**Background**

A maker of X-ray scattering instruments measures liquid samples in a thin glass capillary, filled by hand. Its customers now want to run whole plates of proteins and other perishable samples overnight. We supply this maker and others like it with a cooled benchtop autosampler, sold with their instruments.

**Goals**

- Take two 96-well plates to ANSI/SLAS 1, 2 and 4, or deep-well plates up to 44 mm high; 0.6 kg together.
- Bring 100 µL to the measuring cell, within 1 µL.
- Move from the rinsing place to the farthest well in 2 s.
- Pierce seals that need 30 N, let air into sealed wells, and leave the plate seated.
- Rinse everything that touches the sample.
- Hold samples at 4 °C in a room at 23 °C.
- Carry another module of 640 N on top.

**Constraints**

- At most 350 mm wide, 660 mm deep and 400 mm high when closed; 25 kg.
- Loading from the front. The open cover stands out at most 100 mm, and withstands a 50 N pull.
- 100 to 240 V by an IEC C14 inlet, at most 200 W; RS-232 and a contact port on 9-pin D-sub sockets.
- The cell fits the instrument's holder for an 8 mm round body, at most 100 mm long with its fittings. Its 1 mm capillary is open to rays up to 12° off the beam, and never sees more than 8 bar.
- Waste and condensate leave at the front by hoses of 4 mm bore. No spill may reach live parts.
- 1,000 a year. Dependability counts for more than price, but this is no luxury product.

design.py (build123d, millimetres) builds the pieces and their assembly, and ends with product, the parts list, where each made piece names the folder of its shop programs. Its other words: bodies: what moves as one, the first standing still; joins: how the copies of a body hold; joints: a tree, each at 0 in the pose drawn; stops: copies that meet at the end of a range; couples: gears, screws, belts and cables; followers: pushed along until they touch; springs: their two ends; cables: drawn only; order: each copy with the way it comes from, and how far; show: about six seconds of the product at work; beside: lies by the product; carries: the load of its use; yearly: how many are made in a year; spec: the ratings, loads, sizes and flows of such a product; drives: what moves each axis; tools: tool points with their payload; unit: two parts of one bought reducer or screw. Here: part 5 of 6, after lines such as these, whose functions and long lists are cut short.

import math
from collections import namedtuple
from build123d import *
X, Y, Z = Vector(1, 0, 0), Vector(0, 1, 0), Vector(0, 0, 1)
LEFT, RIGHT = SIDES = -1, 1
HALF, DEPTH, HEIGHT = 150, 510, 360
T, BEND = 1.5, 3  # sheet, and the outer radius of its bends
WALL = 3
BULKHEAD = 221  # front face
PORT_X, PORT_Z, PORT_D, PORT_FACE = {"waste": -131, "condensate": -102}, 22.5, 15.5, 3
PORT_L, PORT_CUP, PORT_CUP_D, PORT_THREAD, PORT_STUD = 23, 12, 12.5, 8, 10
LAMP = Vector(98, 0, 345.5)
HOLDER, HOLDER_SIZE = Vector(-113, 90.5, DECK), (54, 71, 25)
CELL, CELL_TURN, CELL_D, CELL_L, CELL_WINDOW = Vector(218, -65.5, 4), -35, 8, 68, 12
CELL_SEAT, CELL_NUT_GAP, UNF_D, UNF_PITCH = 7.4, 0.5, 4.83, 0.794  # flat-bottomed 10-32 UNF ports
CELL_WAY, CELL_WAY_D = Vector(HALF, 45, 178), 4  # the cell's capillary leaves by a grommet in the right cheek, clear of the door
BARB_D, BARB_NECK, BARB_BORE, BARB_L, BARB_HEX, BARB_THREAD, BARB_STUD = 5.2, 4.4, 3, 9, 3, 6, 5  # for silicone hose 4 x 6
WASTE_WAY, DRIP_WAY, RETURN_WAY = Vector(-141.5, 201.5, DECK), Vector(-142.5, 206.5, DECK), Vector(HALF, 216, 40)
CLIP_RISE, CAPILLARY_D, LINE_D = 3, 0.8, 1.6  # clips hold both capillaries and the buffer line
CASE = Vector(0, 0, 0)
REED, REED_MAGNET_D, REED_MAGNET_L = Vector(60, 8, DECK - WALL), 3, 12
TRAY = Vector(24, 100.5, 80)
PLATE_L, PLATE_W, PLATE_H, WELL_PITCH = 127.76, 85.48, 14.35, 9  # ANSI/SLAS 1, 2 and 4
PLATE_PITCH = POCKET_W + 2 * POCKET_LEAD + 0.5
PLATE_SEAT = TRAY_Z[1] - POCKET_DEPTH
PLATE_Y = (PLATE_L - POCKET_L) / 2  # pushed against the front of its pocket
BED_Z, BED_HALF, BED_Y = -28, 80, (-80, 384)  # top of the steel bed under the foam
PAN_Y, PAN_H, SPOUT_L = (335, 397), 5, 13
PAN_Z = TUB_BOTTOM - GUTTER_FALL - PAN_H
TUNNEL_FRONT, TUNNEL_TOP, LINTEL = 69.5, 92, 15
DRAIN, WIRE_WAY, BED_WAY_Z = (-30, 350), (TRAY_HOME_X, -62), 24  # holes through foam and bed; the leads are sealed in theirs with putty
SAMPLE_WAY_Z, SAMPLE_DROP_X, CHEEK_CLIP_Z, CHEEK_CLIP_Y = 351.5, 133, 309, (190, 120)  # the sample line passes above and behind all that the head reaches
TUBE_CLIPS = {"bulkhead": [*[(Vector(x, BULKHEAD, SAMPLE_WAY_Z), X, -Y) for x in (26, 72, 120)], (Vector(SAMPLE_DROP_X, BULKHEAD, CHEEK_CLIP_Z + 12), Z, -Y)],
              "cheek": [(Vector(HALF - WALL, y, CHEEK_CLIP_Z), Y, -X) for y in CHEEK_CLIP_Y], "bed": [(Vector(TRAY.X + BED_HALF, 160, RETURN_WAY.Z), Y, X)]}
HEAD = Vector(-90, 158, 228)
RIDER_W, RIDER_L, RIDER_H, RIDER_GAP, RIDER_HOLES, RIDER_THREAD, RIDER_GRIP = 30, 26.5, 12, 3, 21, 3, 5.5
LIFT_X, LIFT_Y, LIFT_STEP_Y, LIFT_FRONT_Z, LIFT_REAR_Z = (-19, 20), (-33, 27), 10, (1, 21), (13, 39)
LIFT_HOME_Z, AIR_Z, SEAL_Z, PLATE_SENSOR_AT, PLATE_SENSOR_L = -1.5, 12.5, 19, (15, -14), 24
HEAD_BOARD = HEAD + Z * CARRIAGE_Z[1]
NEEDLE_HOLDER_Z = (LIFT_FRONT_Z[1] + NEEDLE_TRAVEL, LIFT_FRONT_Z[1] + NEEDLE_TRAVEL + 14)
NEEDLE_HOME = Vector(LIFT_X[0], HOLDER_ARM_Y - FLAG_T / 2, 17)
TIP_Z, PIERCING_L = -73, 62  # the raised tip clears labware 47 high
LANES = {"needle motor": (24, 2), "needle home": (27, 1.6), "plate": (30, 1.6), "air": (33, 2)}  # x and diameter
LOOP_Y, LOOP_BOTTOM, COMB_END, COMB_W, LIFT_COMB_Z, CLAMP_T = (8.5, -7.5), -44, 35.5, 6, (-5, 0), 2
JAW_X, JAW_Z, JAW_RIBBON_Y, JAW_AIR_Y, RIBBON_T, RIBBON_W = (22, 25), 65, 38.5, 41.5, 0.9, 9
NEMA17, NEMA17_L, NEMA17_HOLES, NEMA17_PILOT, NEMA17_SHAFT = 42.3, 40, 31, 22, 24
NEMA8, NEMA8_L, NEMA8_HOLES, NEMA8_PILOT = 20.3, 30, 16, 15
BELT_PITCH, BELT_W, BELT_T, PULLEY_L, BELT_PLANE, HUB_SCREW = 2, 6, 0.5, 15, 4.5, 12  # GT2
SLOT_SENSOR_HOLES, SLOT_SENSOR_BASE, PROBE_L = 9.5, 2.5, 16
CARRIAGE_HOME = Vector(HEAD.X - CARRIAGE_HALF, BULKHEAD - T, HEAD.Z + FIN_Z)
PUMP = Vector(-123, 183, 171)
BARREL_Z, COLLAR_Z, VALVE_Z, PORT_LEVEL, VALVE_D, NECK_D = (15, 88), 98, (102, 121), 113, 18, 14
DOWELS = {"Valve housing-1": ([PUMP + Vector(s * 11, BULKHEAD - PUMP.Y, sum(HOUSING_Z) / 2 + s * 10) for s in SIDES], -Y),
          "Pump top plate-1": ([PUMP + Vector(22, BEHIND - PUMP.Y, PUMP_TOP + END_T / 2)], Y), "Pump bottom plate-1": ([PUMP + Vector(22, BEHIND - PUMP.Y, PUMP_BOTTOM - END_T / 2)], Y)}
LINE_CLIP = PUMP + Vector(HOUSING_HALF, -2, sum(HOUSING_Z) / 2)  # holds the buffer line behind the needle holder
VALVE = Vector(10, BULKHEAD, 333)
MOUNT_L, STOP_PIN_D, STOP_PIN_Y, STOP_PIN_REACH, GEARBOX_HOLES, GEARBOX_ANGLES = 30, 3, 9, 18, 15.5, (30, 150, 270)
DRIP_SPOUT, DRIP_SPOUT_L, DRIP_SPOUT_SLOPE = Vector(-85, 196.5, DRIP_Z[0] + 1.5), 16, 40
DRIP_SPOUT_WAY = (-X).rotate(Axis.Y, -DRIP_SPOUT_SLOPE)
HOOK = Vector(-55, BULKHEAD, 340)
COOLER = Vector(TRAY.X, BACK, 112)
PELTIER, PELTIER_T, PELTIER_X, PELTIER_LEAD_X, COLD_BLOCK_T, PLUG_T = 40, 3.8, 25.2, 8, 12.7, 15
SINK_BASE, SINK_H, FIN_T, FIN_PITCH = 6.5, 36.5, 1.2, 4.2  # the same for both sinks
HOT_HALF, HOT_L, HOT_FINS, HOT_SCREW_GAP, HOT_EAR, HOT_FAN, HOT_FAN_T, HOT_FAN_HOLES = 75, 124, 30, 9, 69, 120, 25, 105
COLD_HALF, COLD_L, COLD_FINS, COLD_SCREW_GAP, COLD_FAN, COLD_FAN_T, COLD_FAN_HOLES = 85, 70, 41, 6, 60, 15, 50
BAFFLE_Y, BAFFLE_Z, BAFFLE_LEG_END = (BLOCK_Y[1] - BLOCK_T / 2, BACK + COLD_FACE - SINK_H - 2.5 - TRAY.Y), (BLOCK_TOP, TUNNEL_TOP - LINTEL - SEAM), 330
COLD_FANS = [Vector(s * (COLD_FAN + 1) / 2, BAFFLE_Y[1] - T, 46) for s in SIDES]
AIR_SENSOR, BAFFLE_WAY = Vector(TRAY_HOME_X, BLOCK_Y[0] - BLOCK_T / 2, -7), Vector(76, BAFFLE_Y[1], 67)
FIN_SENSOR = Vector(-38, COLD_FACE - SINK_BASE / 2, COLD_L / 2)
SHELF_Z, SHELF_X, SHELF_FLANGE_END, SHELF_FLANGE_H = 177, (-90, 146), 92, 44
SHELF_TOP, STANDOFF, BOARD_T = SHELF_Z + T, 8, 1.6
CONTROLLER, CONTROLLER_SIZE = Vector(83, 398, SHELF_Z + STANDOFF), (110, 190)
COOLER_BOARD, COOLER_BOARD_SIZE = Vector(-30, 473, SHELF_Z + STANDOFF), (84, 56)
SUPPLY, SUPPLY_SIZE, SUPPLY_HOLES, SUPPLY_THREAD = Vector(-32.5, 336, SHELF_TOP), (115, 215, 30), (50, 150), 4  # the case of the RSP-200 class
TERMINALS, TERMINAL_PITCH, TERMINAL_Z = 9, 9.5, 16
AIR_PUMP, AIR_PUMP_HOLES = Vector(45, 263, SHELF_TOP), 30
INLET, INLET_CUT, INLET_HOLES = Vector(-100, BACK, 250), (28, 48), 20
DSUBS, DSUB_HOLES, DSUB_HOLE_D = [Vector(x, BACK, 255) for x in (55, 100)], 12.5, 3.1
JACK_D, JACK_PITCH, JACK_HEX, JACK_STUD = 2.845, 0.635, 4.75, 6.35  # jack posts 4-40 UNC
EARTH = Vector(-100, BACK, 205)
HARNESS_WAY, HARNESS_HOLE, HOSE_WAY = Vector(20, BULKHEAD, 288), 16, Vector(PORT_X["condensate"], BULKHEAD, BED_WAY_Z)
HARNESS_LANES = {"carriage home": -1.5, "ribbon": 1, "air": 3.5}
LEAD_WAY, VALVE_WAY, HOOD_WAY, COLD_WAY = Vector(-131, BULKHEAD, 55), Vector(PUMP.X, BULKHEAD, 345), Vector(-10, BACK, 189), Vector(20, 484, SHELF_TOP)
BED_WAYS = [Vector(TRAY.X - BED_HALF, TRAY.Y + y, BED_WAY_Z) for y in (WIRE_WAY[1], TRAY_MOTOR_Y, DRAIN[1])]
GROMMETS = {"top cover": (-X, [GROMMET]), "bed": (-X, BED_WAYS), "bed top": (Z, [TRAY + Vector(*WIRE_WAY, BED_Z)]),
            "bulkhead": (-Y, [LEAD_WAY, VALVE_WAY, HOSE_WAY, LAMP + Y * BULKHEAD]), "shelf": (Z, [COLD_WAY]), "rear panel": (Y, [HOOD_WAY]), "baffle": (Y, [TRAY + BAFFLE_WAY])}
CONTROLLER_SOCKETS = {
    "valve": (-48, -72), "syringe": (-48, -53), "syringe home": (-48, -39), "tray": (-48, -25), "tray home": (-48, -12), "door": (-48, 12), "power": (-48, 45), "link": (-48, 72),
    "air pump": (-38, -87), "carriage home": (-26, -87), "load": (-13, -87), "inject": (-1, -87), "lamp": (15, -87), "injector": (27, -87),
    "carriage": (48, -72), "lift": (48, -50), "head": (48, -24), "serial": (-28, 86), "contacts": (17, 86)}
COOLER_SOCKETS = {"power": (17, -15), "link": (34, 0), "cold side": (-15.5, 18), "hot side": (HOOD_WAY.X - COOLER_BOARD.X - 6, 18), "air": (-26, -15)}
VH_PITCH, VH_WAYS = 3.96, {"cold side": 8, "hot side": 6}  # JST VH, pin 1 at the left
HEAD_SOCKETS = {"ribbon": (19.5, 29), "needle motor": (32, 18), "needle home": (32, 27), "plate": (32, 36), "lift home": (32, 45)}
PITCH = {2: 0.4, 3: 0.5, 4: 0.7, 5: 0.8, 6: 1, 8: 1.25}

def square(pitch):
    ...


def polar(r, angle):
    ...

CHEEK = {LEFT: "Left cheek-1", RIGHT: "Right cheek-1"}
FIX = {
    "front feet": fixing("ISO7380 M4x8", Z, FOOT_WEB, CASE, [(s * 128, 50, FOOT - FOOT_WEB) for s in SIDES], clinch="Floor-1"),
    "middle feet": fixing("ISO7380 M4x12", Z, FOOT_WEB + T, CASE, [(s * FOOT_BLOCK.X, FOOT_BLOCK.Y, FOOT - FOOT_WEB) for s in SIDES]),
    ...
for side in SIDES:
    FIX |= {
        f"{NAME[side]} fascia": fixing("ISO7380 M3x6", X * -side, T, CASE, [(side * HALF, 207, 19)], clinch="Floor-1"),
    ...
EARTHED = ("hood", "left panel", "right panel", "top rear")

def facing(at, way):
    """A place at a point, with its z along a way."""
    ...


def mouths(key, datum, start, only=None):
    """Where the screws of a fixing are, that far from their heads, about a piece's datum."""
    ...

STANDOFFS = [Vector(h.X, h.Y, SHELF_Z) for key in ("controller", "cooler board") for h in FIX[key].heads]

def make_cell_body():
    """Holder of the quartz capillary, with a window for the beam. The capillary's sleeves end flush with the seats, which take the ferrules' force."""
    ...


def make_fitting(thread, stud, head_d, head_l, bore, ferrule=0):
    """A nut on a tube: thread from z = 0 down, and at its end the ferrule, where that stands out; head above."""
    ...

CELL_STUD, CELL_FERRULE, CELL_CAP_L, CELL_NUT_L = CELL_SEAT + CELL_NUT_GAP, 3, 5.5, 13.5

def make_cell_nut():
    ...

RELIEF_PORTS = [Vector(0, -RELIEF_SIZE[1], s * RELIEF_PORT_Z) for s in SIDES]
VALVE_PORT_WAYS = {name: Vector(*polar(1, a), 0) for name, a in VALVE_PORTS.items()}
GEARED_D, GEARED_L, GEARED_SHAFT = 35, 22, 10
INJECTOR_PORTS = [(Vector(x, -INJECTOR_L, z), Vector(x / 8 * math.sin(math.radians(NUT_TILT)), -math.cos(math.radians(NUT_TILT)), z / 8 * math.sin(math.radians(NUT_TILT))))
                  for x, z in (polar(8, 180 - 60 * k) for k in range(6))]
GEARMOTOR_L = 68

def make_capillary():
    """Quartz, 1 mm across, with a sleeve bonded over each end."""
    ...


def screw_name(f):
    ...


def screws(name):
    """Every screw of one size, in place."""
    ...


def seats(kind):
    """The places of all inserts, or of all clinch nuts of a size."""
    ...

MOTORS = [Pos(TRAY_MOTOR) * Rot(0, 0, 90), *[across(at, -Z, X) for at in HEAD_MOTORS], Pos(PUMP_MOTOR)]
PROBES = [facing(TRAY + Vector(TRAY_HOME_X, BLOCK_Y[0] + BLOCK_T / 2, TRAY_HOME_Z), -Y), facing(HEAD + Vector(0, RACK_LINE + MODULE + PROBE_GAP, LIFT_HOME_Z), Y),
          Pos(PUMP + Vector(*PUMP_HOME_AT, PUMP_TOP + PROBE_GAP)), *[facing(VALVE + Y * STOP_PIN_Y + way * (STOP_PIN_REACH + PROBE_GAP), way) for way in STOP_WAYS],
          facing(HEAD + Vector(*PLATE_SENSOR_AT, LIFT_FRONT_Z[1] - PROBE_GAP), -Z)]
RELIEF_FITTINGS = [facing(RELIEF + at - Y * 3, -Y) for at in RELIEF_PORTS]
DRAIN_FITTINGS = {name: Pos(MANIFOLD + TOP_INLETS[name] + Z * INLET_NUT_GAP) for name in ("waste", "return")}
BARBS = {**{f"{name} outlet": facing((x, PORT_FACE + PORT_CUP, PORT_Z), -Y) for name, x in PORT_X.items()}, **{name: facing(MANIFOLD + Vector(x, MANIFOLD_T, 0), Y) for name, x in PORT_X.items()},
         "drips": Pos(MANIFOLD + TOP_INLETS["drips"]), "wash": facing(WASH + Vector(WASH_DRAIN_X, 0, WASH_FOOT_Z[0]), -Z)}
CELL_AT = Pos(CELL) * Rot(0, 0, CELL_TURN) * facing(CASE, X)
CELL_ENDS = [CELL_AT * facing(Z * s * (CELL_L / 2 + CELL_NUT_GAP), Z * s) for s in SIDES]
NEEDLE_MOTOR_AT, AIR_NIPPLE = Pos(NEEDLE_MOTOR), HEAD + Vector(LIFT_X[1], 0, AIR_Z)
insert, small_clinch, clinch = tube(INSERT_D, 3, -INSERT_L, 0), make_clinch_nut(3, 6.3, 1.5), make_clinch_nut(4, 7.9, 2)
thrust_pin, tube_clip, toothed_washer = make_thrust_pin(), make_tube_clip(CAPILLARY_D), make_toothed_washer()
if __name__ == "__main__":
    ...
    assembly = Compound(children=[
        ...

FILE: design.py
        *[facing(h, -Y) * toothed_washer for key in EARTHED for h in FIX[key].heads],  # Toothed washer
        CELL_AT * make_cell_body(),  # Cell body-1
        CELL_AT * make_capillary(),  # Cell capillary-1
        CELL_ENDS[0] * make_fitting(UNF_D, CELL_STUD, CELL_D, CELL_CAP_L, 0.8, CELL_FERRULE),  # Cell cap-1
        CELL_ENDS[1] * make_cell_nut(),  # Cell nut-1
        *[at * insert for at in seats("Insert")],  # Insert
        *[at * small_clinch for at in seats("Clinch nut M3")],  # Clinch nut M3
        *[at * clinch for at in seats("Clinch nut M4")],  # Clinch nut M4
        *screws("Button screw M3x5"),  # Button screw M3x5
        *screws("Button screw M3x6"),  # Button screw M3x6
        *screws("Button screw M3x8"),  # Button screw M3x8
        *screws("Button screw M3x10"),  # Button screw M3x10
        *screws("Button screw M3x12"),  # Button screw M3x12
        *screws("Button screw M3x18"),  # Button screw M3x18
        *screws("Button screw M4x5"),  # Button screw M4x5
        *screws("Button screw M4x6"),  # Button screw M4x6
        *screws("Button screw M4x8"),  # Button screw M4x8
        *screws("Button screw M4x10"),  # Button screw M4x10
        *screws("Button screw M4x12"),  # Button screw M4x12
        *screws("Cap screw M2x5"),  # Cap screw M2x5
        *screws("Cap screw M2x8"),  # Cap screw M2x8
        *screws("Cap screw M3x6"),  # Cap screw M3x6
        *screws("Cap screw M3x8"),  # Cap screw M3x8
        *screws("Cap screw M3x14"),  # Cap screw M3x14
        *screws("Cap screw M3x16"),  # Cap screw M3x16
        *screws("Cap screw M4x30"),  # Cap screw M4x30
        *screws("Countersunk screw M3x8"),  # Countersunk screw M3x8
        *screws("Countersunk screw M4x12"),  # Countersunk screw M4x12
        *screws("Set screw M3x3"),  # Set screw M3x3
        *screws("Set screw M3x5"),  # Set screw M3x5
        *screws("Set screw M3x6"),  # Set screw M3x6
        *screws("Set screw M3x8"),  # Set screw M3x8
        *screws("Set screw M3x10"),  # Set screw M3x10
        *screws("Set screw M4x5"),  # Set screw M4x5
    ])


# ================================================================ product
def numbered(name_of):
    """The names of the copies that each fixing takes."""
    count, names = {}, {}
    for key, f in FIX.items():
        if name := name_of(f):
            first, count[name] = count.get(name, 0), count.get(name, 0) + len(f.heads)
            names[key] = [f"{name}-{k + 1}" for k in range(first, count[name])]
    return names


SCREWS, SEATS = numbered(screw_name), numbered(lambda f: f.seat and f.seat[0])


def copies(name, *numbers):
    return [f"{name}-{k}" for k in numbers]


def body(name, *members):
    return [*members, *(c for key, f in FIX.items() if f.body == name for c in SCREWS[key] + SEATS.get(key, []))]


def made(folder, material, finish, **more):
    return {"folder": folder, "material": material, "finish": finish, **more}


def bought(name, material, finish, grams, *threads, **more):
    return {"bought": name, "material": material, "finish": finish, "grams": grams, **({"threads": list(threads)} if threads else {}), **more}


def thread(male, d, at, way, length, pitch=None):
    return {"male": male, "d": d, "pitch": pitch or PITCH[d], "from": Vector(at), "to": Vector(at) + way * length}


def put(names, way=None, travel=0, **more):
    return {"put": [names] if isinstance(names, str) else names, **({"from": way, "travel": travel} if way else {}), **more}


def group(name, *steps):
    return {"group": name, "steps": list(steps)}


def drive(*keys, reach=8):
    return [put(SCREWS[key], -FIX[key].way, FIX[key].length + reach) for key in keys]


def seat(*keys):
    return [put(SEATS[key], FIX[key].way * (-1 if FIX[key].seat[0] == "Insert" else 1), 8) for key in keys]


def grommets(sheet):
    places = [name for name, (_, at) in GROMMETS.items() for _ in at]
    return put([f"Grommet-{k + 1}" for k, name in enumerate(places) if name == sheet], GROMMETS[sheet][0], 10)


def clips(host):
    hosts = [name for name, places in TUBE_CLIPS.items() for _ in places]
    return [f"Tube clip-{k + 1}" for k, name in enumerate(hosts) if name == host]


def dowels(host):
    hosts = [name for name, (places, _) in DOWELS.items() for _ in places]
    return [f"Dowel pin-{k + 1}" for k, name in enumerate(hosts) if name == host]


def toothed_washers(key):
    keys = [name for name in EARTHED for _ in FIX[name].heads]
    return put([f"Toothed washer-{k + 1}" for k, name in enumerate(keys) if name == key], Y, 10)


def probe_in(k, way):
    return put("Plate sensor-1" if k == len(PROBES) else f"Proximity sensor-{k}", way, 25), put(f"Lock nut-{k}", way, 15)


def bearing(k, way):
    return put([f"Bearing-{k}", f"Bearing inner-{k}"], way, 30)


def hinge(name, at, axis, on="frame", **more):
    return {"name": name, "type": "hinge", "on": on, "moves": name, "at": at, "axis": axis, **more}


def slide(name, at, axis, limits, on="frame", **more):
    return {"name": name, "type": "slide", "on": on, "moves": name, "at": at, "axis": axis, "range": limits, **more}


SILVER, ZINC, BLACK = "#b9bcc8 paint", "zinc steel", "#161618 plastic"
GALVANISED, STEEL, ALUMINIUM, ACETAL, STAINLESS = "galvanised steel DX51D", "steel DC01", "aluminium 6061-T6", "acetal (POM)", "stainless steel 304"
ANODISED, FOAM, CASE_PLASTIC = "black anodised aluminium", "#303034 rubber", "PC-ABS V0"
STEPPER = "stepper motor NEMA 17, 1.8 deg, 1.2 A, 0.4 N m"
CARRIAGE_SET, SYRINGE_SET = "lead screw 6.35 x 12.7 with machined ends and flange nut", "lead screw Tr8x2 with machined ends and preloaded nut"
NEEDLE_SET = "linear stepper motor NEMA 8, 0.5 A, with lead screw 3.5 x 2 and nut"
SYRINGE = "gas-tight glass syringe 500 uL, 60 mm stroke, 1/4-28"
THREE_PORT, SIX_PORT = "3-port distribution valve, PTFE with stainless neck, 1/4-28", "6-port 2-position injection valve, 10-32"
GEARED, GEARMOTOR = "geared stepper motor 35 mm, 25:1, 0.4 A, with index sensor", "geared DC motor 37 mm with centre shaft, 24 V 1.5 A, 70:1, 140 rpm free, 3 N m stalled at 3 A"
PROFILE_RAIL = "miniature profile rail MGW9, stainless, 18 x 7 x 232, with a short ball block"
IDLER = "GT2 idler pulley, 20 teeth, on stainless ball bearings 3 mm"


def well(plate, column, row):
    """The carriage's and the tray's travel that bring a well under the needle."""
    x, y = TRAY.X + plate * PLATE_PITCH / 2 + (column - 3.5) * WELL_PITCH, TRAY.Y + PLATE_Y + (row - 5.5) * WELL_PITCH
    return {"carriage": x - HEAD.X, "tray": HEAD.Y - y}


PLATE_TOP = TRAY.Z + PLATE_SEAT + PLATE_H
DIP = HEAD.Z + TIP_Z - PLATE_TOP + 4  # the piercing needle ends 4 under the plate's top

# ================================================================ cables and tubes
def bent(d, *corners):
    """Points and directions along straight runs, with bends of 3.3 diameters between them."""
    corners = [Vector(c) for c in corners]
    ways = [(b - a).normalized() for a, b in zip(corners, corners[1:])]
    points = [(corners[0], ways[0])]
    for corner, before, after in zip(corners[1:], ways, ways[1:]):
        lead = 3.3 * d * math.tan(math.radians(before.get_angle(after)) / 2)
        points += [(corner - before * lead, before), (corner + after * lead, after)]
    points.append((corners[-1], ways[-1]))
    return [p for p, q in zip(points, [*points[1:], None]) if not q or (q[0] - p[0]).length > 0.5]


def along(start, end, axes, *levels):
    """Corners of runs along the axes named; an axis that comes again later stops at the next level."""
    corners, levels, end = [tuple(start)], list(levels), tuple(end)
    for k, axis in enumerate(axes):
        corner, i = list(corners[-1]), "xyz".index(axis)
        corner[i] = levels.pop(0) if axis in axes[k + 1:] else end[i]
        corners.append(tuple(corner))
    return corners


def smooth(*points):
    """Points and directions of a line that lies freely."""
    points = [Vector(p) for p in points]
    return [(b, (c - a).normalized()) for a, b, c in zip([points[0], *points], points, [*points[1:], points[-1]])]


def coil(centre, r, pitch, turns):
    """Clockwise seen from the front, from and to its left side."""
    return [(Vector(centre) + Vector(x, k * pitch / 4, z), Vector(z, 2 * pitch / math.pi / 4, -x).normalized()) for k in range(4 * turns + 1) for x, z in [polar(r, 180 - 90 * k)]]


def line(d, finish, points=(), **moving):
    """First its points on the frame, then those on each body that carries it on."""
    return {"d": d, "finish": finish, "through": [[name, at, way] for name, run in {"frame": points, **moving}.items() for at, way in run]}


def fixed(d, finish, *corners):
    return line(d, finish, bent(d, *corners))


def on_head(d, *corners):
    return bent(d, *[HEAD + Vector(c) for c in corners])


def plug(name, board=CONTROLLER, sockets=CONTROLLER_SOCKETS):
    return board + Vector(*sockets[name], BOARD_T + 1)


def head_plug(name):
    return plug(name, HEAD_BOARD, HEAD_SOCKETS) - HEAD


def motor_socket(at, size=NEMA17, length=NEMA17_L):
    return (at * Pos(0, size / 2 + 2, size / 9 - length)).position


def probe_end(k, beyond=0):
    return (PROBES[k] * Pos(0, 0, PROBE_L + beyond)).position


def terminal(k):
    return SUPPLY + Vector((k - TERMINALS // 2) * TERMINAL_PITCH, SUPPLY_SIZE[1] / 2 - 6, TERMINAL_Z + 1.5)


def end_of(at, length):
    return (at * Pos(0, 0, length)).position


def barb_tip(name):
    return end_of(BARBS[name], BARB_HEX + BARB_L)


def syringe_port(name, beyond=0):
    return PUMP + Z * PORT_LEVEL + VALVE_PORT_WAYS[name] * (20 + beyond)


def valve_port(number, beyond=0):
    at, way = INJECTOR_PORTS[number - 1]
    return VALVE + at + way * (11.5 + beyond)


def strands(cable, *finishes):
    """Wires that run side by side."""
    def aside(way):
        return Vector(1, 1, 0) if len(finishes) == 2 else Y if abs(way.Z) > 0.7 else Z
    return [{**cable, "finish": finish, "through": [[name, at + aside(way) * cable["d"] * (k - (len(finishes) - 1) / 2), way] for name, at, way in cable["through"]]} for k, finish in enumerate(finishes)]


def flying_leads(bundle):
    """A small stepper's four wires, which fill a round bundle."""
    d, wires = 0.4 * bundle["d"], {SHEATH: (1, 1, 1), GREEN: (1, -1, -1), RED: (-1, 1, -1), BLUE: (-1, -1, 1)}
    return [{"d": d, "finish": finish, "through": [[name, at + Vector(aside) * d / 2, way] for name, at, way in bundle["through"]]} for finish, aside in wires.items()]


def pair(*corners, d=1.2):
    return strands(fixed(d, RED, *corners), RED, SHEATH)


def socket_pair(name, pins, rise, *corners, d):
    """A red and a black wire, from these two pins of a socket on the cooler board; they rise, cross to above the first corner, and run on side by side."""
    ends = sorted(zip(pins, (RED, SHEATH)))
    starts = [plug(name, COOLER_BOARD, COOLER_SOCKETS) + X * VH_PITCH * (pin - (VH_WAYS[name] + 1) / 2) for pin, _ in ends]
    middle = (starts[0] + starts[1]) / 2
    wires = strands(fixed(d, RED, middle, middle + Z * rise, (*corners[0][:2], middle.Z + rise), *corners), *[finish for _, finish in ends])
    return [{**wire, "through": [["frame", start, Z], *wire["through"][1:]]} for start, wire in zip(starts, wires)]


def hot_pair(k, pins, end, d=1.2):
    """From the cooler board through the rear panel and over the hot sink."""
    way = HOOD_WAY + Vector(k, 0, 2.2 * k)
    return socket_pair("hot side", pins, 20, *along(way - Y * 8.5, COOLER + Vector(end), "yxz"), d=d)


def cold_pair(k, pins, *corners, d=1.2):
    """From the cooler board through shelf and foam, and on under the tunnel's roof."""
    way = COLD_WAY + Vector(*polar(2, 135 - 90 * k), 0)
    return socket_pair("cold side", pins, 49 - 2.5 * max(pins), *along((way.X, way.Y, UNDER_ROOF), *corners), d=d)


def hanging(lane, before, after):
    """A lane's points on the carriage and on the lift. Between the two combs it hangs in a loop, which rolls down as the lift goes down."""
    (x, d), (rear, front), r = LANES[lane], LOOP_Y, (LOOP_Y[0] - LOOP_Y[1]) / 2
    loop = [(HEAD + Vector(x, y, z), way) for y, z, way in ((rear, LOOP_BOTTOM + r, -Z), (rear - r, LOOP_BOTTOM, -Y), (front, LOOP_BOTTOM + r, Z))]
    return {"carriage": on_head(d, *before, (x, rear, LIFT_REAR_Z[1])), "lift": [*loop, *on_head(d, (x, front, LIFT_COMB_Z[0]), *after)]}


def lift_lead(lane, level, *after):
    """From its socket on the head board through both combs."""
    at, (x, d) = head_plug(lane), LANES[lane]
    return line(d, GREY, **hanging(lane, [at, (at.X, at.Y, level), (x, LOOP_Y[0], level)], [(x, LOOP_Y[1], 6), *after]))


SHEATH, GREY, RED, BROWN, BLUE, GREEN, PTFE, HOSE = "black rubber", "#8d9096 plastic", "red plastic", "brown plastic", "blue plastic", "#7fb82e plastic", "#eef0f4 plastic", "#d9dde0 plastic"
BAY, RISER, STRIP_Y = -88, SHELF_X[0] - 6, SUPPLY.Y + SUPPLY_SIZE[1] / 2 + 3.5  # between the foam and the syringe drive; beside the shelf; behind the supply's terminals

CLIPPED, CLIPPED_Y, BUFFER_RISER = HALF - WALL - CLIP_RISE, BULKHEAD - CLIP_RISE, LINE_CLIP + X * CLIP_RISE
TRAY_SOCKET, MAINS = motor_socket(MOTORS[0]), INLET - Y * 28
POWER, COOLER_POWER = plug("power"), plug("power", COOLER_BOARD, COOLER_SOCKETS)
COIL, LOOP, NEEDLE_LOOP = HOOK + Vector(0, -28, -10), VALVE + Vector(45, -50, 0), VALVE + Vector(-38, -72, 0)
UNDER_ROOF, UNDER_LIFT_Y, LEAD_Z, TUBE_Z = TRAY.Z + TUNNEL_TOP - LINTEL - 7.5, -9.8, LEAD_WAY.Z, 51

# Supply. Mains 100 to 240 V, 200 VA: inlet with switch and two 2.5 A fuses, L and N to the supply, earth under a nut of its own on a stud, and from a second nut to the supply.
# The bare chassis sheets are screwed to that panel, and the painted covers are earthed through toothed washers.
# 24 V 8.4 A from the supply, each board with a fuse of its own. The cooler board takes 4.4 A as it starts and 3.7 A when cold. The controller takes 1.5 A with all steppers on,
# and 3.5 A for the 0.15 s of an injection, for which it has the Peltier modules switched off: 5.9 A together at the most, and 5.2 A for good. 5 V 1 A from the controller's converter.
# Tray, carriage and lift steppers (1.2 A): one DRV8825 each; syringe stepper (set to 0.3 A): A4988; four-core leads. Syringe valve stepper (0.4 A) and index sensor: A4988, seven-core lead.
# Needle stepper (0.5 A): A4988; with the lift home, needle home and plate sensors it is reached by the ten-way ribbon and the head board.
# Injection valve motor (1.5 A, limited to 2 A): DRV8871 bridge, two-core lead; each sensor sees the pin 10 degrees before its stop, and the bridge brakes and creeps the rest.
# Air pump (0.15 A): MOSFET with a freewheel diode, two-core lead.
# Tray, carriage and syringe home, load and inject sensors: pulled-up inputs, three-core leads. Lamp: an output, two-core lead.
# Door switch: an input, two-core lead; all axes run slowly while the door is open. There is no stop button: the mains switch cuts all drives.
# Host: RS-232 and a contact port, three- and four-core leads.
# Cooler board, with its own 5 V regulator and processor: two Peltier modules in series (4 A) with the thermal cut-out, on a MOSFET; three fans on a second;
# a thermistor on the hot sink, one on the cold sink, and one in the air that comes down from the plates, which it holds at 4 C. Six-core link to the controller.
# It throttles the modules as the cold sink nears 0 C. After half an hour below that, as in a pull-down, it stops them until the fans have warmed the fins to 3 C, and the melt runs to the pan.
# Between samples the tray waits at 20, which leaves the air 26 mm to turn down in front of it.
# Liquid. Syringe valve at 0: relief valve and buffer coil; at -90: wash bottle; at -180: waste. Injection valve: 1 plugged, 2 cell, 3 and 5 the loop of 100 uL, 4 buffer coil, 6 needle.
# At 0 the syringe draws from the needle through the loop, and the cell's line is shut; turned, it pushes the loop's content to the cell, and the needle's line is shut.
# If the needle or the cell is blocked, the relief valve opens at 7 bar: 6 N on the plunger, and 7 MPa in the quartz.
CABLES = [
    # mains and 24 V; red is plus, on pin 1 of each board's socket
    fixed(2.2, BROWN, *along(MAINS + Vector(-7, 0, 4), terminal(0), "yxzy", STRIP_Y)),
    fixed(2.2, BLUE, *along(MAINS + Vector(7, 0, 10), terminal(1), "yxzy", STRIP_Y)),
    fixed(2.2, GREEN, *along(MAINS - Z * 14, EARTH + Vector(0, -4, 4.8), "yzy", 470)),
    fixed(2.2, GREEN, EARTH + Vector(4.5, -8, 0), (-95.5, 484, 205), (-85, 470, 218), *along((terminal(2).X, 470, 218), terminal(2), "yzy", STRIP_Y)),
    *[fixed(2.2, finish, *along(terminal(k), (terminal(k).X, STRIP_Y, z), "yz"), (POWER.X, POWER.Y + 2 * s, z), POWER + Y * 2 * s) for k, s, z, finish in ((3, LEFT, 226, SHEATH), (8, RIGHT, 220, RED))],
    *[fixed(2.2, finish, *along(terminal(k), (terminal(k).X, STRIP_Y, z), "yz"), (COOLER_POWER.X + 2 * s, COOLER_POWER.Y, z), COOLER_POWER + X * 2 * s) for k, s, z, finish in ((5, RIGHT, 220, SHEATH), (7, LEFT, 215, RED))],
    # motors; the tray's lead dips under the edge of the drip hood, so that no drop runs along it to the plug
    fixed(3, SHEATH, TRAY_SOCKET, TRAY_SOCKET - X * 4, TRAY_SOCKET - Vector(11.5, 0, 3), *along(BED_WAYS[1] + X * 12, plug("tray"), "xzyzxz", RISER, 120, 218)),
    *[fixed(3, SHEATH, *along(motor_socket(MOTORS[k]), plug(name), "yxz")) for k, name in ((1, "carriage"), (2, "lift"))],
    fixed(3, SHEATH, *along(motor_socket(MOTORS[3]), plug("syringe"), "yzxz", 218)),
    fixed(4, SHEATH, *along((PUMP.X, PUMP.Y + GEARED_D / 2 + 4, VALVE_WAY.Z), plug("valve"), "yzxz", 226)),
    fixed(3, SHEATH, *along(VALVE + Vector(11, T + MOUNT_L + GEARMOTOR_L - 4, 0), plug("injector"), "yxyz", 335)),
    fixed(2.5, SHEATH, *along(AIR_PUMP + Vector(0, 24, 16), plug("air pump"), "yzyz", 295, 215)),
    # sensors, lamp and data
    fixed(2.5, GREY, *along(probe_end(0), plug("tray home"), "yzxzyxyzxz", BED_WAYS[0].Y, BED_WAY_Z, BAY, LEAD_Z, 85, LEAD_WAY.X + 1.8, 218)),
    *pair(*along(REED + Vector(-10, 0, -2), plug("door"), "xzxyzxyzxz", 35, 82, -114, 75, LEAD_Z, LEAD_WAY.X - 1.8, 218)),
    fixed(2.5, GREY, *along(probe_end(2), plug("syringe home"), "zyxz", 234)),
    fixed(2, GREY, CARRIAGE_HOME + Vector(3, -1.2, 0), *along(HARNESS_WAY + Vector(HARNESS_LANES["carriage home"], -4.3, 0), plug("carriage home"), "yzxyz", 258, 256)),
    *[fixed(2.5, GREY, probe_end(k), *along(probe_end(k, 8), plug(name), "zyxz", z)) for k, name, z in ((3, "load", 268), (4, "inject", 274))],
    *pair(*along(LAMP + Y * 14, plug("lamp"), "yz")),
    fixed(4, GREY, *along(plug("link", COOLER_BOARD, COOLER_SOCKETS), plug("link"), "zxz", 212)),
    *[fixed(3, GREY, *along(at - Y * 14, plug(name), "yz")) for at, name in zip(DSUBS, ("serial", "contacts"))],
    # needle head: between the cable entry and the carriage's jaw, 145 of ribbon and of air tube roll in a loop of R10 and R7, whose bight comes no further right than x = 145
    *strands(line(RIBBON_T, GREY, bent(RIBBON_T, *along(plug("head"), HARNESS_WAY + Vector(12, -4.5, 0), "zxyx", HARNESS_WAY.X + HARNESS_LANES["ribbon"])),
                  carriage=[(HEAD + Vector(x, JAW_RIBBON_Y, JAW_Z), -X) for x in JAW_X[::-1]] + on_head(RIBBON_T, head_plug("ribbon") + Z * 5, head_plug("ribbon"))), RED, *[GREY] * 9),
    line(2, HOSE, bent(2, *along(AIR_PUMP + Vector(-7, -14, 40), HARNESS_WAY + Vector(12, -7.5, 0), "zxzyx", 258, HARNESS_WAY.X + HARNESS_LANES["air"])),
         **hanging("air", [(JAW_X[1], JAW_AIR_Y, JAW_Z), (12, JAW_AIR_Y, JAW_Z), (12, 24, JAW_Z), (LANES["air"][0], LOOP_Y[0], JAW_Z)],
                   [(LANES["air"][0], LOOP_Y[1], 2.5), (LANES["air"][0], 0, AIR_Z), AIR_NIPPLE - HEAD + X * 6])),
    # two leads cross under the lift, behind the needle motor, where they meet neither the lid nor the wash bottle
    *flying_leads(lift_lead("needle motor", 55.5, *[(LANES["needle motor"][0], -21, z) for z in (6, -10)], *[(x, UNDER_LIFT_Y, -10) for x in (17.5, 0)], (0, -5, -23.5),
                            motor_socket(NEEDLE_MOTOR_AT, NEMA8, NEMA8_L) - HEAD)),
    lift_lead("needle home", 56.5, *[(LANES["needle home"][0], -18.5, z) for z in (6, -7)], *along((20, UNDER_LIFT_Y, -7), NEEDLE_HOME + Vector(-1.5, 0, -3), "xz")),
    lift_lead("plate", 58, *[(LANES["plate"][0], -26, z) for z in (6, -10)], (*PLATE_SENSOR_AT, -10), probe_end(5, PLATE_SENSOR_L - PROBE_L) - HEAD),
    line(1.6, GREY, carriage=on_head(1.6, *along(probe_end(1) - HEAD, (16, 56.5, 50), "yzx"), head_plug("lift home") + Z * 6, head_plug("lift home"))),
    # cooler: thermistor, fan and cut-out on the hot side; both modules, thermistor and fans on the cold side; the air's thermistor, by way of the bed
    *hot_pair(-1, (1, 2), (-HOT_EAR, SINK_BASE + 4, 3)), *hot_pair(0, (4, 3), (0, SINK_H + 12, HOT_FAN / 2)), *hot_pair(1, (5, 6), (HOT_EAR, SINK_BASE + 5, 6), 1.5),
    *[wire for k, s in enumerate(SIDES) for wire in cold_pair(k, (2 * k + 2, 2 * k + 1), COOLER + Vector(s * PELTIER_LEAD_X, -3, PELTIER / 2), "xyz", d=1.5)],
    *cold_pair(2, (8, 7), TRAY + COLD_FANS[1] + Vector(COLD_FAN / 2, -8, 10), "yxyzx", TRAY.Y + BAFFLE_Y[1] + 12, TRAY.X + BAFFLE_WAY.X),
    *cold_pair(3, (5, 6), COOLER + FIN_SENSOR - Y * 2, "xy"),
    *pair(*along(TRAY + AIR_SENSOR + Vector(-2.5, -6, 0), plug("air", COOLER_BOARD, COOLER_SOCKETS), "yzxyzxzxzyxz",
                 BED_WAYS[0].Y, BED_WAY_Z + 10, -46, BED_WAYS[1].Y - 2.7, BED_WAY_Z, BAY, 60, RISER - 5, 212), d=1),
    *pair(*along(TRAY + COLD_FANS[1] + Vector(0, -COLD_FAN_T, 0), TRAY + COLD_FANS[0] + Vector(0, -COLD_FAN_T, 0), "yxy", TRAY.Y + COLD_FANS[0].Y - COLD_FAN_T - 6)),
    # wash liquid in 1/8 inch tube; buffer coil, needle line and loop in 1/16; the flow cell and its return in 1/32
    fixed(3.2, PTFE, syringe_port("wash"), syringe_port("wash", 6), (syringe_port("wash", 6).X, 120, PUMP.Z + PORT_LEVEL), (HOLDER.X, HOLDER.Y, PUMP.Z + PORT_LEVEL), HOLDER + Z * 10),
    fixed(LINE_D, PTFE, syringe_port("buffer"), syringe_port("buffer", 8), *along(BUFFER_RISER - Z * 11, end_of(RELIEF_FITTINGS[1], 8), "zxy")),
    line(1.6, PTFE, [*bent(1.6, *along(end_of(RELIEF_FITTINGS[0], 8), (0, 185, COIL.Z - 11), "yz"), COIL + Vector(-13, -1, -11), COIL + Vector(-13, 0, -1))[:-1],
                     *coil(COIL, 13, 1.7, 6), (Vector(-52, 202, 351), Vector(1, -0.3, 0.3).normalized()), *bent(1.6, (-20, 186, 355), *along((37, 186, 355), valve_port(4, 10), "zyx"), valve_port(4))]),
    # the needle line is 250 long, and its free turn pays out the 165 that the furthest well needs
    line(1.6, PTFE, [*bent(1.6, valve_port(6), valve_port(6, 6), NEEDLE_LOOP + Vector(26, 8, -14), NEEDLE_LOOP + Vector(10, 6, -20))[:-1],
                     *coil(NEEDLE_LOOP + Y * 8, 20, -3, 2)[3:8], (NEEDLE_LOOP + Vector(-40, 5, -4), -X)],
         needle=on_head(1.6, Z * (NEEDLE_HOLDER_Z[1] + 15), Z * (NEEDLE_HOLDER_Z[1] + 5))),
    line(1.6, "stainless steel", [*bent(1.6, valve_port(3), valve_port(3, 9), LOOP + Z * 11)[:-1], *coil(LOOP, 11, -1.8, 3)[1:-1], *bent(1.6, LOOP + Vector(0, -5, -11), valve_port(5, 9), valve_port(5))[1:]]),
    line(CAPILLARY_D, PTFE, [*bent(CAPILLARY_D, valve_port(2), valve_port(2, 6), *along(valve_port(2, 6) + Z * (SAMPLE_WAY_Z - valve_port(2, 6).Z), (SAMPLE_DROP_X, CLIPPED_Y, CHEEK_CLIP_Z), "yxz"),
                                   (CLIPPED, CLIPPED_Y - 11, CHEEK_CLIP_Z), (CLIPPED, CHEEK_CLIP_Y[1] - 12, CHEEK_CLIP_Z), CELL_WAY + Vector(-11, 6, 14), CELL_WAY - X * 11, CELL_WAY + X * 3),
                     *smooth(CELL_WAY + X * 3, (158, 38, 171), (166, 2, 152), (202, -16, 122), (248, -33, 92), (279, -52, 64), (298, -63, 38), (294, -80, 15), (278, -97, 6), (266, -99, 4))[1:-1],
                     (end_of(CELL_ENDS[1], CELL_NUT_L), -CELL_AT.z_axis.direction)]),
    line(0.8, PTFE, [(end_of(CELL_ENDS[0], CELL_CAP_L), -CELL_AT.z_axis.direction),
                     *smooth((185, -42, 4), (169, -11, 3), (174, 7, 16), (183, 19, 36), (185, 42, 50), (180, 66, 52), (172, 180, 44), (165, 211, 40))[1:-1],
                     *bent(0.8, *along(RETURN_WAY + X * 6, end_of(DRAIN_FITTINGS["return"], 8), "xyxzyxz", TRAY.X + BED_HALF + CLIP_RISE, 15, -120, TUBE_Z))]),
    # drains; all are connected before the fascia goes on
    fixed(1.6, PTFE, syringe_port("waste"), *along((WASTE_WAY.X, WASTE_WAY.Y, PUMP.Z + PORT_LEVEL), end_of(DRAIN_FITTINGS["waste"], 8), "zyxz", TUBE_Z)),
    fixed(6, HOSE, barb_tip("wash"), barb_tip("wash") - Z * 24, barb_tip("waste") + Y * 35, barb_tip("waste")),
    fixed(6, HOSE, *[DRIP_SPOUT + DRIP_SPOUT_WAY * k for k in (DRIP_SPOUT_L, 53)], DRIP_WAY + Z * 124, DRIP_WAY - Z * 28, (PORT_X["condensate"], 135, 71), barb_tip("drips") + Z * 21, barb_tip("drips")),
    fixed(6, HOSE, *along(TRAY + Vector(*DRAIN, PAN_Z - SPOUT_L + 2), HOSE_WAY - Y * 20, "zxy"), barb_tip("condensate") + Y * 20, barb_tip("condensate")),
]

BODIES = {
    "frame": ["Floor-1"],
    "tray": body("tray", "Tray-1", "Tray slide-1", "Belt clamp-1", "Target pin-1", *copies("Bush", 1, 2), "Rod fork-1", "Apron-1", *copies("Thrust pin", 1, 2), *copies("Well plate", 1, 2)),
    "tray rotor": body("tray rotor", "Stepper rotor-1", "Pulley-1", "Shaft seal-1"),
    "tray idler": ["Idler wheel-1"],
    "carriage": body("carriage", "Carriage-1", "Carriage nut-1", "Rail block-1", "Bumper-1", "Short bumper-1", *copies("Lift rod", 1, 2), "Proximity sensor-2", "Lock nut-2", "Head board-1", "Head clamp-1"),
    "carriage screw": body("carriage screw", "Carriage screw-1", "Pulley-5", *copies("Bearing inner", 1, 2), *copies("Shaft clip", 1, 2)),
    "carriage rotor": body("carriage rotor", "Stepper rotor-2", "Pulley-2"),
    "lift": body("lift", "Lift-1", *copies("Lift bush", 1, 2, 3, 4), "Lift clamp-1", "Rack-1", "Piercing needle-1", "Needle seal-1", "Air nipple-1", "Slot sensor-2", "Plate sensor-1", "Lock nut-6", "Needle motor-1", "Holder rod-1", "Stop ring-1"),
    "lift pinion": body("lift pinion", "Pinion shaft-1", "Pulley-6", *copies("Bearing inner", 3, 4), *copies("Shaft clip", 3, 4)),
    "lift rotor": body("lift rotor", "Stepper rotor-3", "Pulley-3"),
    "needle": body("needle", "Needle holder-1", "Sample needle-1", "Needle nut-1", "Flag-1"),
    "needle rotor": ["Needle screw-1"],
    "stripper": ["Stripper foot-1", "Stripper yoke-1", *copies("Stripper rod", 1, 2), *copies("Stripper sleeve", 1, 2), *copies("Stripper spring", 1, 2)],
    "plunger": body("plunger", "Pump slide-1", "Syringe nut-1", "Target pin-2", *copies("Bush", 3, 4), "Plunger-1", "Plunger clip-1"),
    "syringe screw": body("syringe screw", "Syringe screw-1", "Large pulley-1", *copies("Bearing inner", 5, 6), *copies("Shaft clip", 5, 6)),
    "syringe rotor": body("syringe rotor", "Stepper rotor-4", "Pulley-4"),
    "syringe valve": body("syringe valve", "Syringe valve rotor-1", "Valve coupling-1", "Valve motor shaft-1"),
    "injection valve": body("injection valve", "Injection rotor-1", "Injector coupling-1", "Stop pin-1", "Gearmotor shaft-1"),
    "door shoes": [*copies("Door shoe", 1, 2), "Hinge rod-1"],
    "door": body("door", "Door-1", "Door pane-1", "Handle-1", *copies("Handle nut", 1, 2), *copies("Handle washer", 1, 2), *copies("Magnet", 1, 2), "Switch magnet-1"),
}
HEAD_COPIES = [c for name in ("carriage", "lift", "needle", "needle rotor", "stripper") for c in BODIES[name]]

product = {
    "name": "Cooled microplate autosampler",
    "yearly": 1000,
    "pieces": {
        "Floor": made("floor", GALVANISED, ZINC),
        "Bulkhead": made("bulkhead", GALVANISED, ZINC),
        "Rear panel": made("rear_panel", GALVANISED, ZINC),
        "Shelf": made("shelf", GALVANISED, ZINC),
        "Motor bracket": made("motor_bracket", GALVANISED, ZINC),
        "Bed": made("bed", GALVANISED, ZINC),
        "Motor plate": made("motor_plate", GALVANISED, ZINC),
        "Wash bracket": made("wash_bracket", STAINLESS, "stainless steel"),
        "Air baffle": made("air_baffle", "aluminium 5052-H32", "aluminium"),
        "Apron": made("apron", "aluminium 5052-H32", ANODISED),
        "Foot block": made("foot_block", ALUMINIUM, "aluminium"),
        "Coil hook": made("hook", GALVANISED, ZINC),
        "Top cover": made("top_cover", STEEL, SILVER),
        "Left panel": made("left_panel", STEEL, SILVER),
        "Right panel": made("right_panel", STEEL, SILVER),
        "Blanking plate": made("blanking_plate", STEEL, SILVER),
        "Cooler hood": made("hood", STEEL, SILVER),
        "Channel": made("channel", STAINLESS, "stainless steel"),
        "Fascia": made("fascia", CASE_PLASTIC, SILVER),
        "Left cheek": made("left_cheek", CASE_PLASTIC, SILVER),
        "Right cheek": made("right_cheek", CASE_PLASTIC, SILVER),
        "Door": made("door", CASE_PLASTIC, SILVER),
        "Bottle holder": made("bottle_holder", CASE_PLASTIC, SILVER),
        "Door shoe": made("door_shoe", ACETAL, BLACK),
        "Head clamp": made("head_clamp", "PA12", BLACK),
        "Lift clamp": made("lift_clamp", "PA12", BLACK),
        "Valve housing": made("valve_housing", ALUMINIUM, "#a9aaa6 paint"),
        "Valve mount": made("valve_mount", ALUMINIUM, "aluminium"),
        "Drip tray": made("drip_tray", "PP", BLACK),
        "Condensate pan": made("condensate_pan", "ABS", "white plastic"),
        "Drain manifold": made("manifold", "PP", "white plastic", threads=[thread(False, PORT_THREAD, (x, 3, 0), Y, PORT_STUD - 1) for x in PORT_X.values()]),
        "Wash station": made("wash_station", "PP", "#dccf9f plastic"),
        "Side pane": made("side_pane", "acrylic", "clear"),
        "Cooling lid": made("lid", "acrylic", "clear"),
        "Door pane": made("door_pane", "acrylic", "#15161c plastic"),  # smoked and see-through
        "Handle": made("handle", "zinc", "chrome"),
        "Hinge rod": made("hinge_rod", "stainless spring steel 301", "stainless steel"),
        "Drain port": made("drain_port", "PP", BLACK, threads=[thread(True, PORT_THREAD, Z * -2.5, -Z, PORT_STUD - 2.5)]),
        "Foam tub": made("tub", "foam", FOAM),
        "Foam tunnel": made("tunnel", "foam", FOAM),
        "Foam plug": made("foam_plug", "foam", FOAM),
        "Rod block": made("rod_block", ACETAL, BLACK),
        "Tray slide": made("tray_slide", ALUMINIUM, ANODISED),
        "Rod fork": made("rod_fork", ACETAL, BLACK),
        "Tray": made("tray", ALUMINIUM, ANODISED),
        "Idler post": made("idler_post", ALUMINIUM, "aluminium"),
        "End plate": made("end_plate", ALUMINIUM, ANODISED),
        "Pinion shaft": made("pinion_shaft", "stainless steel 303", "stainless steel"),
        "Rack": made("rack", "steel C45", "steel"),
        "Carriage": made("carriage", ALUMINIUM, ANODISED),
        "Lift": made("lift", ACETAL, BLACK),
        "Needle holder": made("needle_holder", ACETAL, BLACK),
        "Flag": made("flag", STAINLESS, "stainless steel"),
        "Stripper foot": made("stripper_foot", STAINLESS, "stainless steel"),
        "Stripper yoke": made("stripper_yoke", STAINLESS, "stainless steel"),
        "Stripper sleeve": made("stripper_sleeve", STAINLESS, "stainless steel"),
        "Stripper spring": made("stripper_spring", STAINLESS, "stainless steel"),
        "Pump top plate": made("pump_top", ALUMINIUM, ANODISED),
        "Pump bottom plate": made("pump_bottom", ALUMINIUM, ANODISED),
        "Pump guard": made("pump_guard", GALVANISED, ZINC),
        "Pump slide": made("pump_slide", ALUMINIUM, "aluminium"),
        "Plunger clip": made("plunger_clip", STAINLESS, "stainless steel"),
        "Valve coupling": made("valve_coupling", "brass C360", "brass"),
        "Injector coupling": made("injector_coupling", "stainless steel 303", "stainless steel"),
        "Hot sink": made("hot_sink", "aluminium 6063-T6", "aluminium"),
        "Cold sink": made("cold_sink", "aluminium 6063-T6", "aluminium"),
        "Cold block": made("cold_block", ALUMINIUM, "aluminium"),
        "Cell body": made("cell_body", "stainless steel 316", "stainless steel"),
        "Controller board": made("controller", "FR4", "green plastic"),
        "Cooler board": made("cooler_board", "FR4", "green plastic"),
        "Head board": made("head_board", "FR4", "green plastic"),
        "Foot": bought("rubber foot 20 x 8 with steel washer, for M4", "rubber", "black rubber", 4),
        "Lamp": bought("panel LED 6 mm, 24 V with resistor, chrome bezel", "brass", "chrome", 3, thread(True, 6, CASE, -Z, 14)),
        "Grommet": bought("rubber grommet for a 13 mm hole", "rubber", "black rubber", 1),
        "Cable entry": bought("split rubber grommet with strain relief, for a 16 mm hole in 3 mm", "rubber", "black rubber", 1.5),
        "Tube clip": bought("self-adhesive clip for 0.8 mm tube", "PA6", "white plastic", 0.2),
        "Line clip": bought("self-adhesive clip for 1.6 mm tube", "PA6", "white plastic", 0.2),
        "Tube grommet": bought("rubber grommet for a 4 mm hole in 3 mm, gripping a 0.8 mm tube", "rubber", "black rubber", 0.1),
        "Toothed washer": bought("toothed lock washer DIN 6798 A 3.2", "stainless steel", "stainless steel", 0.05),
        "Wash bottle": bought("wash bottle 250 mL, rectangular, with cap", "PP", "#e6e8f0 plastic", 30),
        "Well plate": bought("96-well microplate ANSI/SLAS", "PP", "#8a90ab plastic", 45),
        "Door switch": bought("reed switch, potted, 20 x 5 x 4", "ABS", BLACK, 2),
        "Thrust pin": bought("lateral spring plunger 10 mm, 10 N", "stainless steel", "stainless steel", 3),
        "Tray rod": bought("ground stainless shaft 8 h6 x 243", "stainless steel", "chrome", 96),
        "Guide rod": bought("ground stainless shaft 8 h6 x 248", "stainless steel", "chrome", 98),
        "Rail": bought(PROFILE_RAIL, "stainless steel 420", "chrome", 205),
        "Rail block": bought(PROFILE_RAIL, "stainless steel 420", "stainless steel", 28, *[thread(False, 3, at, Y, RIDER_THREAD) for at in mouths("rail block", HEAD, RIDER_GRIP)]),
        "Pump rod": bought("ground stainless shaft 8 h6 x 110", "stainless steel", "chrome", 43),
        "Lift rod": bought("hardened and ground stainless shaft 4 h6 x 100", "stainless steel 420", "chrome", 10),
        "Lift bush": bought("linear ball bearing LM4UU, 4 x 8 x 12", "steel", "steel", 2),
        "Holder rod": bought("ground stainless dowel pin 4 m6 x 70", "stainless steel", "chrome", 7),
        "Stripper rod": bought("ground stainless dowel pin 3 m6 x 100", "stainless steel", "chrome", 5.5),
        "Stop ring": bought("push-on retaining ring for a 4 mm shaft", "stainless steel", "stainless steel", 0.2),
        "Bush": bought("polymer plain bearing 8 x 10 x 10", "acetal (POM)", "#d9c97a plastic", 0.4),
        "Buffer": bought("rubber buffer ring 8 x 12 x 6", "rubber", "black rubber", 0.5),
        "Short buffer": bought("rubber buffer ring 8 x 12 x 2", "rubber", "black rubber", 0.2),
        "Bumper": bought("push-in rubber bumper 8 x 6, with a stem for a 3 mm hole", "rubber", "black rubber", 0.4),
        "Short bumper": bought("push-in rubber bumper 8 x 2, with a stem for a 3 mm hole", "rubber", "black rubber", 0.2),
        "Stepper": bought(STEPPER, "steel", "blackened steel", 230, *[thread(False, 3, (*at, 0), -Z, 4.5) for at in square(NEMA17_HOLES)]),
        "Stepper rotor": bought(STEPPER, "steel", "steel", 60),
        "Shaft seal": bought("V-ring seal for a 5 mm shaft", "rubber", "black rubber", 0.2),
        "Pulley": bought("GT2 pulley, 20 teeth, bore 5", "aluminium", "aluminium", 5, thread(False, 3, (7.5, 0, HUB_SCREW), -X, 5)),
        "Large pulley": bought("GT2 pulley, 40 teeth, bore 5", "aluminium", "aluminium", 14, thread(False, 3, (7.5, 0, HUB_SCREW), -X, 5)),
        "Idler hub": bought(IDLER, "stainless steel", "stainless steel", 1),
        "Idler wheel": bought(IDLER, "aluminium", "aluminium", 4),
        "Tray belt": bought("GT2 timing belt 620 x 6, closed", "rubber", "black rubber", 5),
        "Head belt": bought("GT2 timing belt 180 x 6, closed", "rubber", "black rubber", 1.5),
        "Syringe belt": bought("GT2 timing belt 160 x 6, closed", "rubber", "black rubber", 1.3),
        "Belt clamp": bought("GT2 belt clamp with toothed slot", "aluminium", "aluminium", 10, *[thread(False, 3, at, -Z, 9) for at in mouths("belt clamp", TRAY, 10)]),
        "Carriage screw": bought(CARRIAGE_SET, "stainless steel", "stainless steel", 60),
        "Carriage nut": bought(CARRIAGE_SET, "acetal (POM)", BLACK, 1),
        "Syringe screw": bought(SYRINGE_SET, "stainless steel", "stainless steel", 38),
        "Syringe nut": bought(SYRINGE_SET, "brass", "brass", 9),
        "Needle motor": bought(NEEDLE_SET, "steel", "blackened steel", 50, *[thread(False, 2, (*at, 0), -Z, 3) for at in square(NEMA8_HOLES)]),
        "Needle screw": bought(NEEDLE_SET, "stainless steel", "stainless steel", 14),
        "Needle nut": bought(NEEDLE_SET, "brass", "brass", 3),
        "Piercing needle": bought("piercing needle 1.4 x 62 with 10-32 nut", "stainless steel", "stainless steel", 4, thread(True, UNF_D, Z * LIFT_FRONT_Z[0], Z, 10, UNF_PITCH)),
        "Sample needle": bought("sample needle 0.8 x 0.25 bore with 10-32 nut", "stainless steel", "stainless steel", 3, thread(True, UNF_D, Z * NEEDLE_HOLDER_Z[1], -Z, 10, UNF_PITCH)),
        "Needle seal": bought("seal screw 10-32 with PTFE lip for a 0.8 needle", "PTFE", "#dccf9f plastic", 0.2, thread(True, UNF_D, CASE, -Z, 5, UNF_PITCH)),
        "Air nipple": bought("hose nipple M3 for tube 2 x 1.2", "brass", "brass", 0.6, thread(True, 3, CASE, -Z, 4)),
        "Proximity sensor": bought("inductive proximity sensor M5x0.5 x 16, range 1.5, 24 V NPN", "stainless steel", "stainless steel", 3, thread(True, 5, CASE, Z, PROBE_L, 0.5)),
        "Plate sensor": bought("inductive proximity sensor M5x0.5 x 24, range 1.5, 24 V NPN", "stainless steel", "stainless steel", 4, thread(True, 5, CASE, Z, PLATE_SENSOR_L, 0.5)),
        "Slot sensor": bought("optical slot sensor, 3.1 mm gap, 24 V NPN", "PC", BLACK, 1.5),
        "Syringe barrel": bought(SYRINGE, "glass", "clear", 7),
        "Syringe collar": bought(SYRINGE, "stainless steel", "stainless steel", 7, thread(True, 6, Z * VALVE_Z[0], Z, 6)),
        "Plunger": bought(SYRINGE, "stainless steel", "stainless steel", 4),
        "Syringe valve": bought(THREE_PORT, "PTFE", BLACK, 10, thread(False, 6, Z * VALVE_Z[0], Z, 6), *[thread(False, 6, Z * PORT_LEVEL + way * VALVE_D / 2, -way, 5) for way in VALVE_PORT_WAYS.values()]),
        "Syringe valve neck": bought(THREE_PORT, "stainless steel", "stainless steel", 20),
        "Syringe valve rotor": bought(THREE_PORT, "stainless steel", "stainless steel", 6),
        "Tube fitting": bought("flangeless tube fitting 1/4-28 for 1/16 inch tube", "PP", "#8fc1ea plastic", 0.6, thread(True, 6, CASE, -Z, 8)),
        "Wash fitting": bought("flangeless tube fitting 1/4-28 for 1/8 inch tube", "PP", "#8fc1ea plastic", 0.5, thread(True, 6, CASE, -Z, 8)),
        "Waste fitting": bought("flangeless tube fitting M6 for 1/16 inch tube", "PP", "white plastic", 0.6, thread(True, 6, CASE, -Z, 5.5)),
        "Return fitting": bought("flangeless tube fitting M6 for 1/32 inch tube", "PP", "white plastic", 0.6, thread(True, 6, CASE, -Z, 5.5)),
        "Hose barb": bought("hose barb M6 for 4 mm hose", "PP", BLACK, 0.4, thread(True, BARB_THREAD, CASE, -Z, BARB_STUD)),
        "Relief valve": bought("in-line relief valve 7 bar, PEEK, 1/4-28", "PPSU", "#dccf9f plastic", 8,  # PPSU stands for PEEK
                               *[thread(False, 6, at, Y, 5) for at in RELIEF_PORTS], *[thread(False, 3, Z * at.Z, -Y, 6) for at in RELIEF_PORTS]),
        "Valve motor": bought(GEARED, "steel", ZINC, 70),
        "Valve motor shaft": bought(GEARED, "steel", "steel", 5),
        "Injection valve": bought(SIX_PORT, "stainless steel", "stainless steel", 130, *[thread(False, 5, at, -way, 5) for at, way in INJECTOR_PORTS]),
        "Injection rotor": bought(SIX_PORT, "stainless steel", "stainless steel", 22),
        "Valve nut": bought("finger-tight PEEK nut 10-32 for 1/16 inch tube", "PPSU", "#dccf9f plastic", 0.5, thread(True, 5, CASE, -Z, 7.5)),  # PPSU stands for PEEK
        "Capillary nut": bought("finger-tight PEEK nut 10-32 for 1/32 inch tube", "PPSU", "#dccf9f plastic", 0.5, thread(True, 5, CASE, -Z, 7.5)),  # PPSU stands for PEEK
        "Valve plug": bought("finger-tight PEEK plug 10-32", "PPSU", "#dccf9f plastic", 0.6, thread(True, 5, CASE, -Z, 7.5)),  # PPSU stands for PEEK
        "Gearmotor": bought(GEARMOTOR, "steel", ZINC, 190, *[thread(False, 3, (*polar(GEARBOX_HOLES, a), 0), -Z, 4) for a in GEARBOX_ANGLES]),
        "Gearmotor shaft": bought(GEARMOTOR, "steel", "steel", 14),
        "Peltier module": bought("Peltier module 40 x 40, 12 V 4 A", "ceramic", "white plastic", 22),
        "Hot fan": bought("fan 120 x 25, 24 V 4.8 W, with M4 inserts", "PBT-GF30", BLACK, 160, *[thread(False, 4, (*at, 0), Z, 10) for at in square(HOT_FAN_HOLES)]),
        "Cold fan": bought("fan 60 x 15, 24 V 1.5 W", "PBT-GF30", BLACK, 35),
        "Thermal cutout": bought("thermal cut-out 80 C, 10 A, with M3 stud", "brass", "brass", 5, thread(True, 3, CASE, -Z, 5)),
        "Thermistor": bought("thermistor NTC 10k with M3 stud", "brass", "brass", 2, thread(True, 3, CASE, -Z, 5)),
        "Power supply": bought("enclosed power supply 100-240 V to 24 V 8.4 A 202 W, 215 x 115 x 30", "aluminium", "aluminium", 720, *[thread(False, 4, at, Z, SUPPLY_THREAD) for at in mouths("supply", SUPPLY, T)]),
        "Air pump": bought("diaphragm air pump 24 V 3 W", "ABS", BLACK, 65),

        "Mains inlet": bought("IEC C14 inlet 250 V with two-pole switch and two fuses 2.5 A", "PA6", BLACK, 35),
        "Data socket": bought("D-sub 9 panel socket with 4-40 inserts", "steel", ZINC, 9, *[thread(False, JACK_D, (s * DSUB_HOLES, -T, 0), -Y, 5, JACK_PITCH) for s in SIDES]),
        "Jack post": bought("D-sub jack post 4-40, female, hexagon 4.75 x 4.75", "brass", "chrome", 0.8, thread(True, JACK_D, CASE, -Z, JACK_STUD, JACK_PITCH), thread(False, JACK_D, Z * JACK_HEX, -Z, JACK_HEX - 1, JACK_PITCH)),
        "Cell capillary": bought("quartz capillary 1 x 53 with end sleeves", "glass", "clear", 0.2),
        "Cell cap": bought("capillary cap 10-32 with flat ferrule for 1/32 inch tube", "stainless steel", "stainless steel", 3, thread(True, UNF_D, CASE, -Z, CELL_STUD - CELL_FERRULE, UNF_PITCH)),
        "Cell nut": bought("long capillary nut 10-32 with flat ferrule for 1/32 inch tube", "stainless steel", "stainless steel", 2.5, thread(True, UNF_D, CASE, -Z, CELL_STUD - CELL_FERRULE, UNF_PITCH)),
        "Stop pin": bought("hardened stainless dowel pin ISO 8734 3 m6 x 24", "stainless steel 420", "stainless steel", 1.3),
        **{name: {"bought": size} for name, size in {
            "Bearing": "BEARING 625", "Bearing inner": "BEARING 625", "Shaft clip": "DIN6799 4", "Magnet": "MAGNET 6x3", "Target pin": "ISO2338 5x8", "Switch magnet": "MAGNET 3x12", "Lamp nut": "ISO4035 M6",
            "Wave washer": "DIN137 M4", "Standoff": "STANDOFF M3x8", "Earth stud": "STUD M4x12", "Earth washer": "ISO7089 M4", "Earth nut": "ISO4032 M4", "Insert": "INSERT M3x4",
            "Clinch nut M3": "CLINCH M3", "Clinch nut M4": "CLINCH M4", "Lock nut": "ISO4035 M5x0.5", "Handle nut": "ISO4032 M3", "Handle washer": "ISO7089 M3",
            "Motor stud": "STUD M4x12", "Motor nut": "ISO4032 M4", "Dowel pin": "ISO2338 3x8"}.items()},
        **{screw_name(f): {"bought": f"{f.standard} M{f.d}x{f.length}", "finish": "stainless steel"} for f in FIX.values()},
    },
    "bodies": BODIES,
    "joins": [
        *[[c, FIX[key].seat[1], "press"] for key, names in SEATS.items() for c in names],  # the nuts are clinched and the knurled inserts melted in
        *[[f"Standoff-{k + 1}", "Shelf-1", "press"] for k in range(len(STANDOFFS))],
        *[[f"Bush-{k + 1}", host, "press"] for k, host in enumerate(["Tray slide-1"] * 2 + ["Pump slide-1"] * 2)],
        *[[c, "Lift-1", "press"] for c in copies("Lift bush", 1, 2, 3, 4)],
        *[[c, "Bed-1", "press"] for c in copies("Motor stud", 1, 2)],
        *[[c, host, "press"] for host in DOWELS for c in dowels(host)],
        *[[c, host, "glue"] for name, host in (("bulkhead", "Bulkhead-1"), ("cheek", "Right cheek-1"), ("bed", "Bed-1")) for c in clips(name)],
        *[[f"Target pin-{k + 1}", host, "press"] for k, host in enumerate(["Tray slide-1", "Pump slide-1"])],
        *[[f"Bearing-{k + 1}", host, "press"] for k, host in enumerate(copies("End plate", 1, 2, 1, 2) + ["Pump bottom plate-1", "Pump top plate-1"])],
        *[[f"Bearing inner-{k + 1}", host, "press"] for k, host in enumerate(["Carriage screw-1"] * 2 + ["Pinion shaft-1"] * 2 + ["Syringe screw-1"] * 2)],  # light k5 seats, drawn at their nominal size
        *[[c, "Carriage-1", "press"] for c in copies("Lift rod", 1, 2)],
        *[[c, "Tray-1", "press"] for c in copies("Thrust pin", 1, 2)],
        *[[c, "Tray-1", "rests"] for c in copies("Well plate", 1, 2)],
        *[[c, host, "press"] for c in copies("Stripper rod", 1, 2) for host in ("Stripper foot-1", "Stripper yoke-1")],
        *[[f"Stripper sleeve-{k}", f"Stripper rod-{k}", "glue"] for k in (1, 2)],
        *[[c, "Hinge rod-1", "press"] for c in copies("Door shoe", 1, 2)],
        *[[c, "Door-1", "glue"] for c in ["Door pane-1", "Switch magnet-1", *copies("Magnet", 1, 2)]],
        *[[c, host, "glue"] for c, host in zip(copies("Magnet", 3, 4), CHEEK.values())],
        *[[c, host, "glue"] for c, host in zip(copies("Side pane", 1, 2), CHEEK.values())],
        *[[c, "Tray rod-1", "press"] for c in copies("Short buffer", 1, 2)],
        *[[c, "Carriage-1", "press"] for c in ("Bumper-1", "Short bumper-1")],
        ["Shaft seal-1", "Stepper rotor-1", "press"], ["Buffer-1", "Pump rod-1", "press"], ["Holder rod-1", "Lift-1", "press"], ["Stop ring-1", "Holder rod-1", "press"], ["Stop pin-1", "Injector coupling-1", "press"], ["Earth stud-1", "Rear panel-1", "press"],
        # foam and PP are primed, and bonded with a neutral silicone; panes, magnets and the switch with a clear epoxy
        ["Foam tub-1", "Bed-1", "glue"], ["Foam tunnel-1", "Foam tub-1", "glue"], ["Condensate pan-1", "Foam tub-1", "glue"], ["Air baffle-1", "Foam tub-1", "glue"], ["Foam plug-1", "Rear panel-1", "glue"],
        ["Door switch-1", "Fascia-1", "glue"], ["Line clip-1", "Valve housing-1", "glue"], ["Wash bottle-1", "Bottle holder-1", "rests"], ["Cell capillary-1", "Cell body-1", "glue"],
    ],
